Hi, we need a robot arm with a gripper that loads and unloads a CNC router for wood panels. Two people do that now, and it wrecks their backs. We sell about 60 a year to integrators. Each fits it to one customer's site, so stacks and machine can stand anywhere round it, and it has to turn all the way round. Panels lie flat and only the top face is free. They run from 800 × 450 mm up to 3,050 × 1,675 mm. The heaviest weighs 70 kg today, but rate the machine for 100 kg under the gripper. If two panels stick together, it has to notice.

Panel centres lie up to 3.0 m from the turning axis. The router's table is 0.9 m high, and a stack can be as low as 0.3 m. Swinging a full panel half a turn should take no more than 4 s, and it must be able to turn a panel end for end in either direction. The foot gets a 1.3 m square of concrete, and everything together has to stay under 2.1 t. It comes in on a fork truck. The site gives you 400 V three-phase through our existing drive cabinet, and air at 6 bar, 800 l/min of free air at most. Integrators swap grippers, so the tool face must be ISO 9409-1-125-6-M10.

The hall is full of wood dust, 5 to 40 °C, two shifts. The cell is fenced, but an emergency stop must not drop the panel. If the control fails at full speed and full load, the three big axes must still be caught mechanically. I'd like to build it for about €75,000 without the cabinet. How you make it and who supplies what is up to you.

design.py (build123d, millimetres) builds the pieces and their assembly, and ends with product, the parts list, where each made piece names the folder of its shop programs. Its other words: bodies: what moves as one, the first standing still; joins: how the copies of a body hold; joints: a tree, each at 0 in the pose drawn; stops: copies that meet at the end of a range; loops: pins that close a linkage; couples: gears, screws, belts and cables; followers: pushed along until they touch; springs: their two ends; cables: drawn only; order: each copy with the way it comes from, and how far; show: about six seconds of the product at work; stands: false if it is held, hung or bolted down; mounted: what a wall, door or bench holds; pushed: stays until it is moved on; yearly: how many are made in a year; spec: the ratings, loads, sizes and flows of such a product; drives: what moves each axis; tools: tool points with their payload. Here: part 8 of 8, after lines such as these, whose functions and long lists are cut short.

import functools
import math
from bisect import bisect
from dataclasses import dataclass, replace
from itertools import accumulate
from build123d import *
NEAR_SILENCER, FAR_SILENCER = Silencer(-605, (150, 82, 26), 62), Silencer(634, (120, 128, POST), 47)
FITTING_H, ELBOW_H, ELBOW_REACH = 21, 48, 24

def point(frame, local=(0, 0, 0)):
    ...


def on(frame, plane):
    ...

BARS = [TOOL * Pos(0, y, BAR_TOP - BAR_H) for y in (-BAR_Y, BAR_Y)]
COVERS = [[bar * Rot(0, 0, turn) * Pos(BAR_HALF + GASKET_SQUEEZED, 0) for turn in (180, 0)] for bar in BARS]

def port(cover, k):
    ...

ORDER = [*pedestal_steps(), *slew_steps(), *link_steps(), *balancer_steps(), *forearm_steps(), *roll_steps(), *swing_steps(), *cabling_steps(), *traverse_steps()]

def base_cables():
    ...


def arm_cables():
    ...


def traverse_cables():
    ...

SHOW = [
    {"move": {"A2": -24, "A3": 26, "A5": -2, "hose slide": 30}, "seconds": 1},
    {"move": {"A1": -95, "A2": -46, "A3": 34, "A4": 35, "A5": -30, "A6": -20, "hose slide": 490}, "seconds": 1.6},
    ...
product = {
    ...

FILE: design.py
    # Rails, each fused in the cabinet, which is left out:
    #   400 V three-phase from six servo channels: 24 A rated and 64 A peak to A1, A2 and A3, through nine 70 A contacts of the left connector; 8 A and 20 A to A4, A5 and A6, through nine 70 A contacts of the right one;
    #   then by the orange cables to each motor's power plug.
    #   24 V, 6 A for the six brakes, switched by the safety board; six 16 A contacts in each connector and two cores in each orange cable. The stop buttons and door locks cut the servo channels and this rail.
    #   24 V, 0.5 A and the data bus for the resolver board; through the round socket. The board excites and reads the six resolvers by the green cables.
    #   24 V, 3 A and the field bus for the traverse; through the right connector and the yellow cable to the bus module, whose outputs work the two valve blocks and whose inputs read
    #   the two vacuum switches, the panel sensor and the double-panel sensor by the grey cables. It stays on in a stop; without it the suction valves stay open and the blow-off valves shut, so that the vacuum holds.
    #   Earth: the grey lead to the base, the green and yellow one from there to the connector panel, and a core in each orange cable to its motor.
    #   Air at 6 bar by the blue lines through the two service units to the valve blocks, and by the white tubes to the four ejectors and the blow-off ports.
    "cables": [*base_cables(), *arm_cables(), *traverse_cables()],
    "order": ORDER,
    "show": SHOW,
    "stands": False,
    "mounted": ["Pedestal foot-1"],  # by twelve M20 anchors, which belong to the floor
    "spec": {"grams": 1775000, "volts": 400, "mates": [["Tool flange-1", "PCD 125"]],
             "flows": [{"of": "air", "bar": 6, "in": point(port(COVERS[0][0], 0), (0, 0, ELBOW_H / 2)), "out": point(on(BARS[0], NEAR_SILENCER.plane), (0, 0, NEAR_SILENCER.plenum / 2)), "bore": 1.5}]},
}
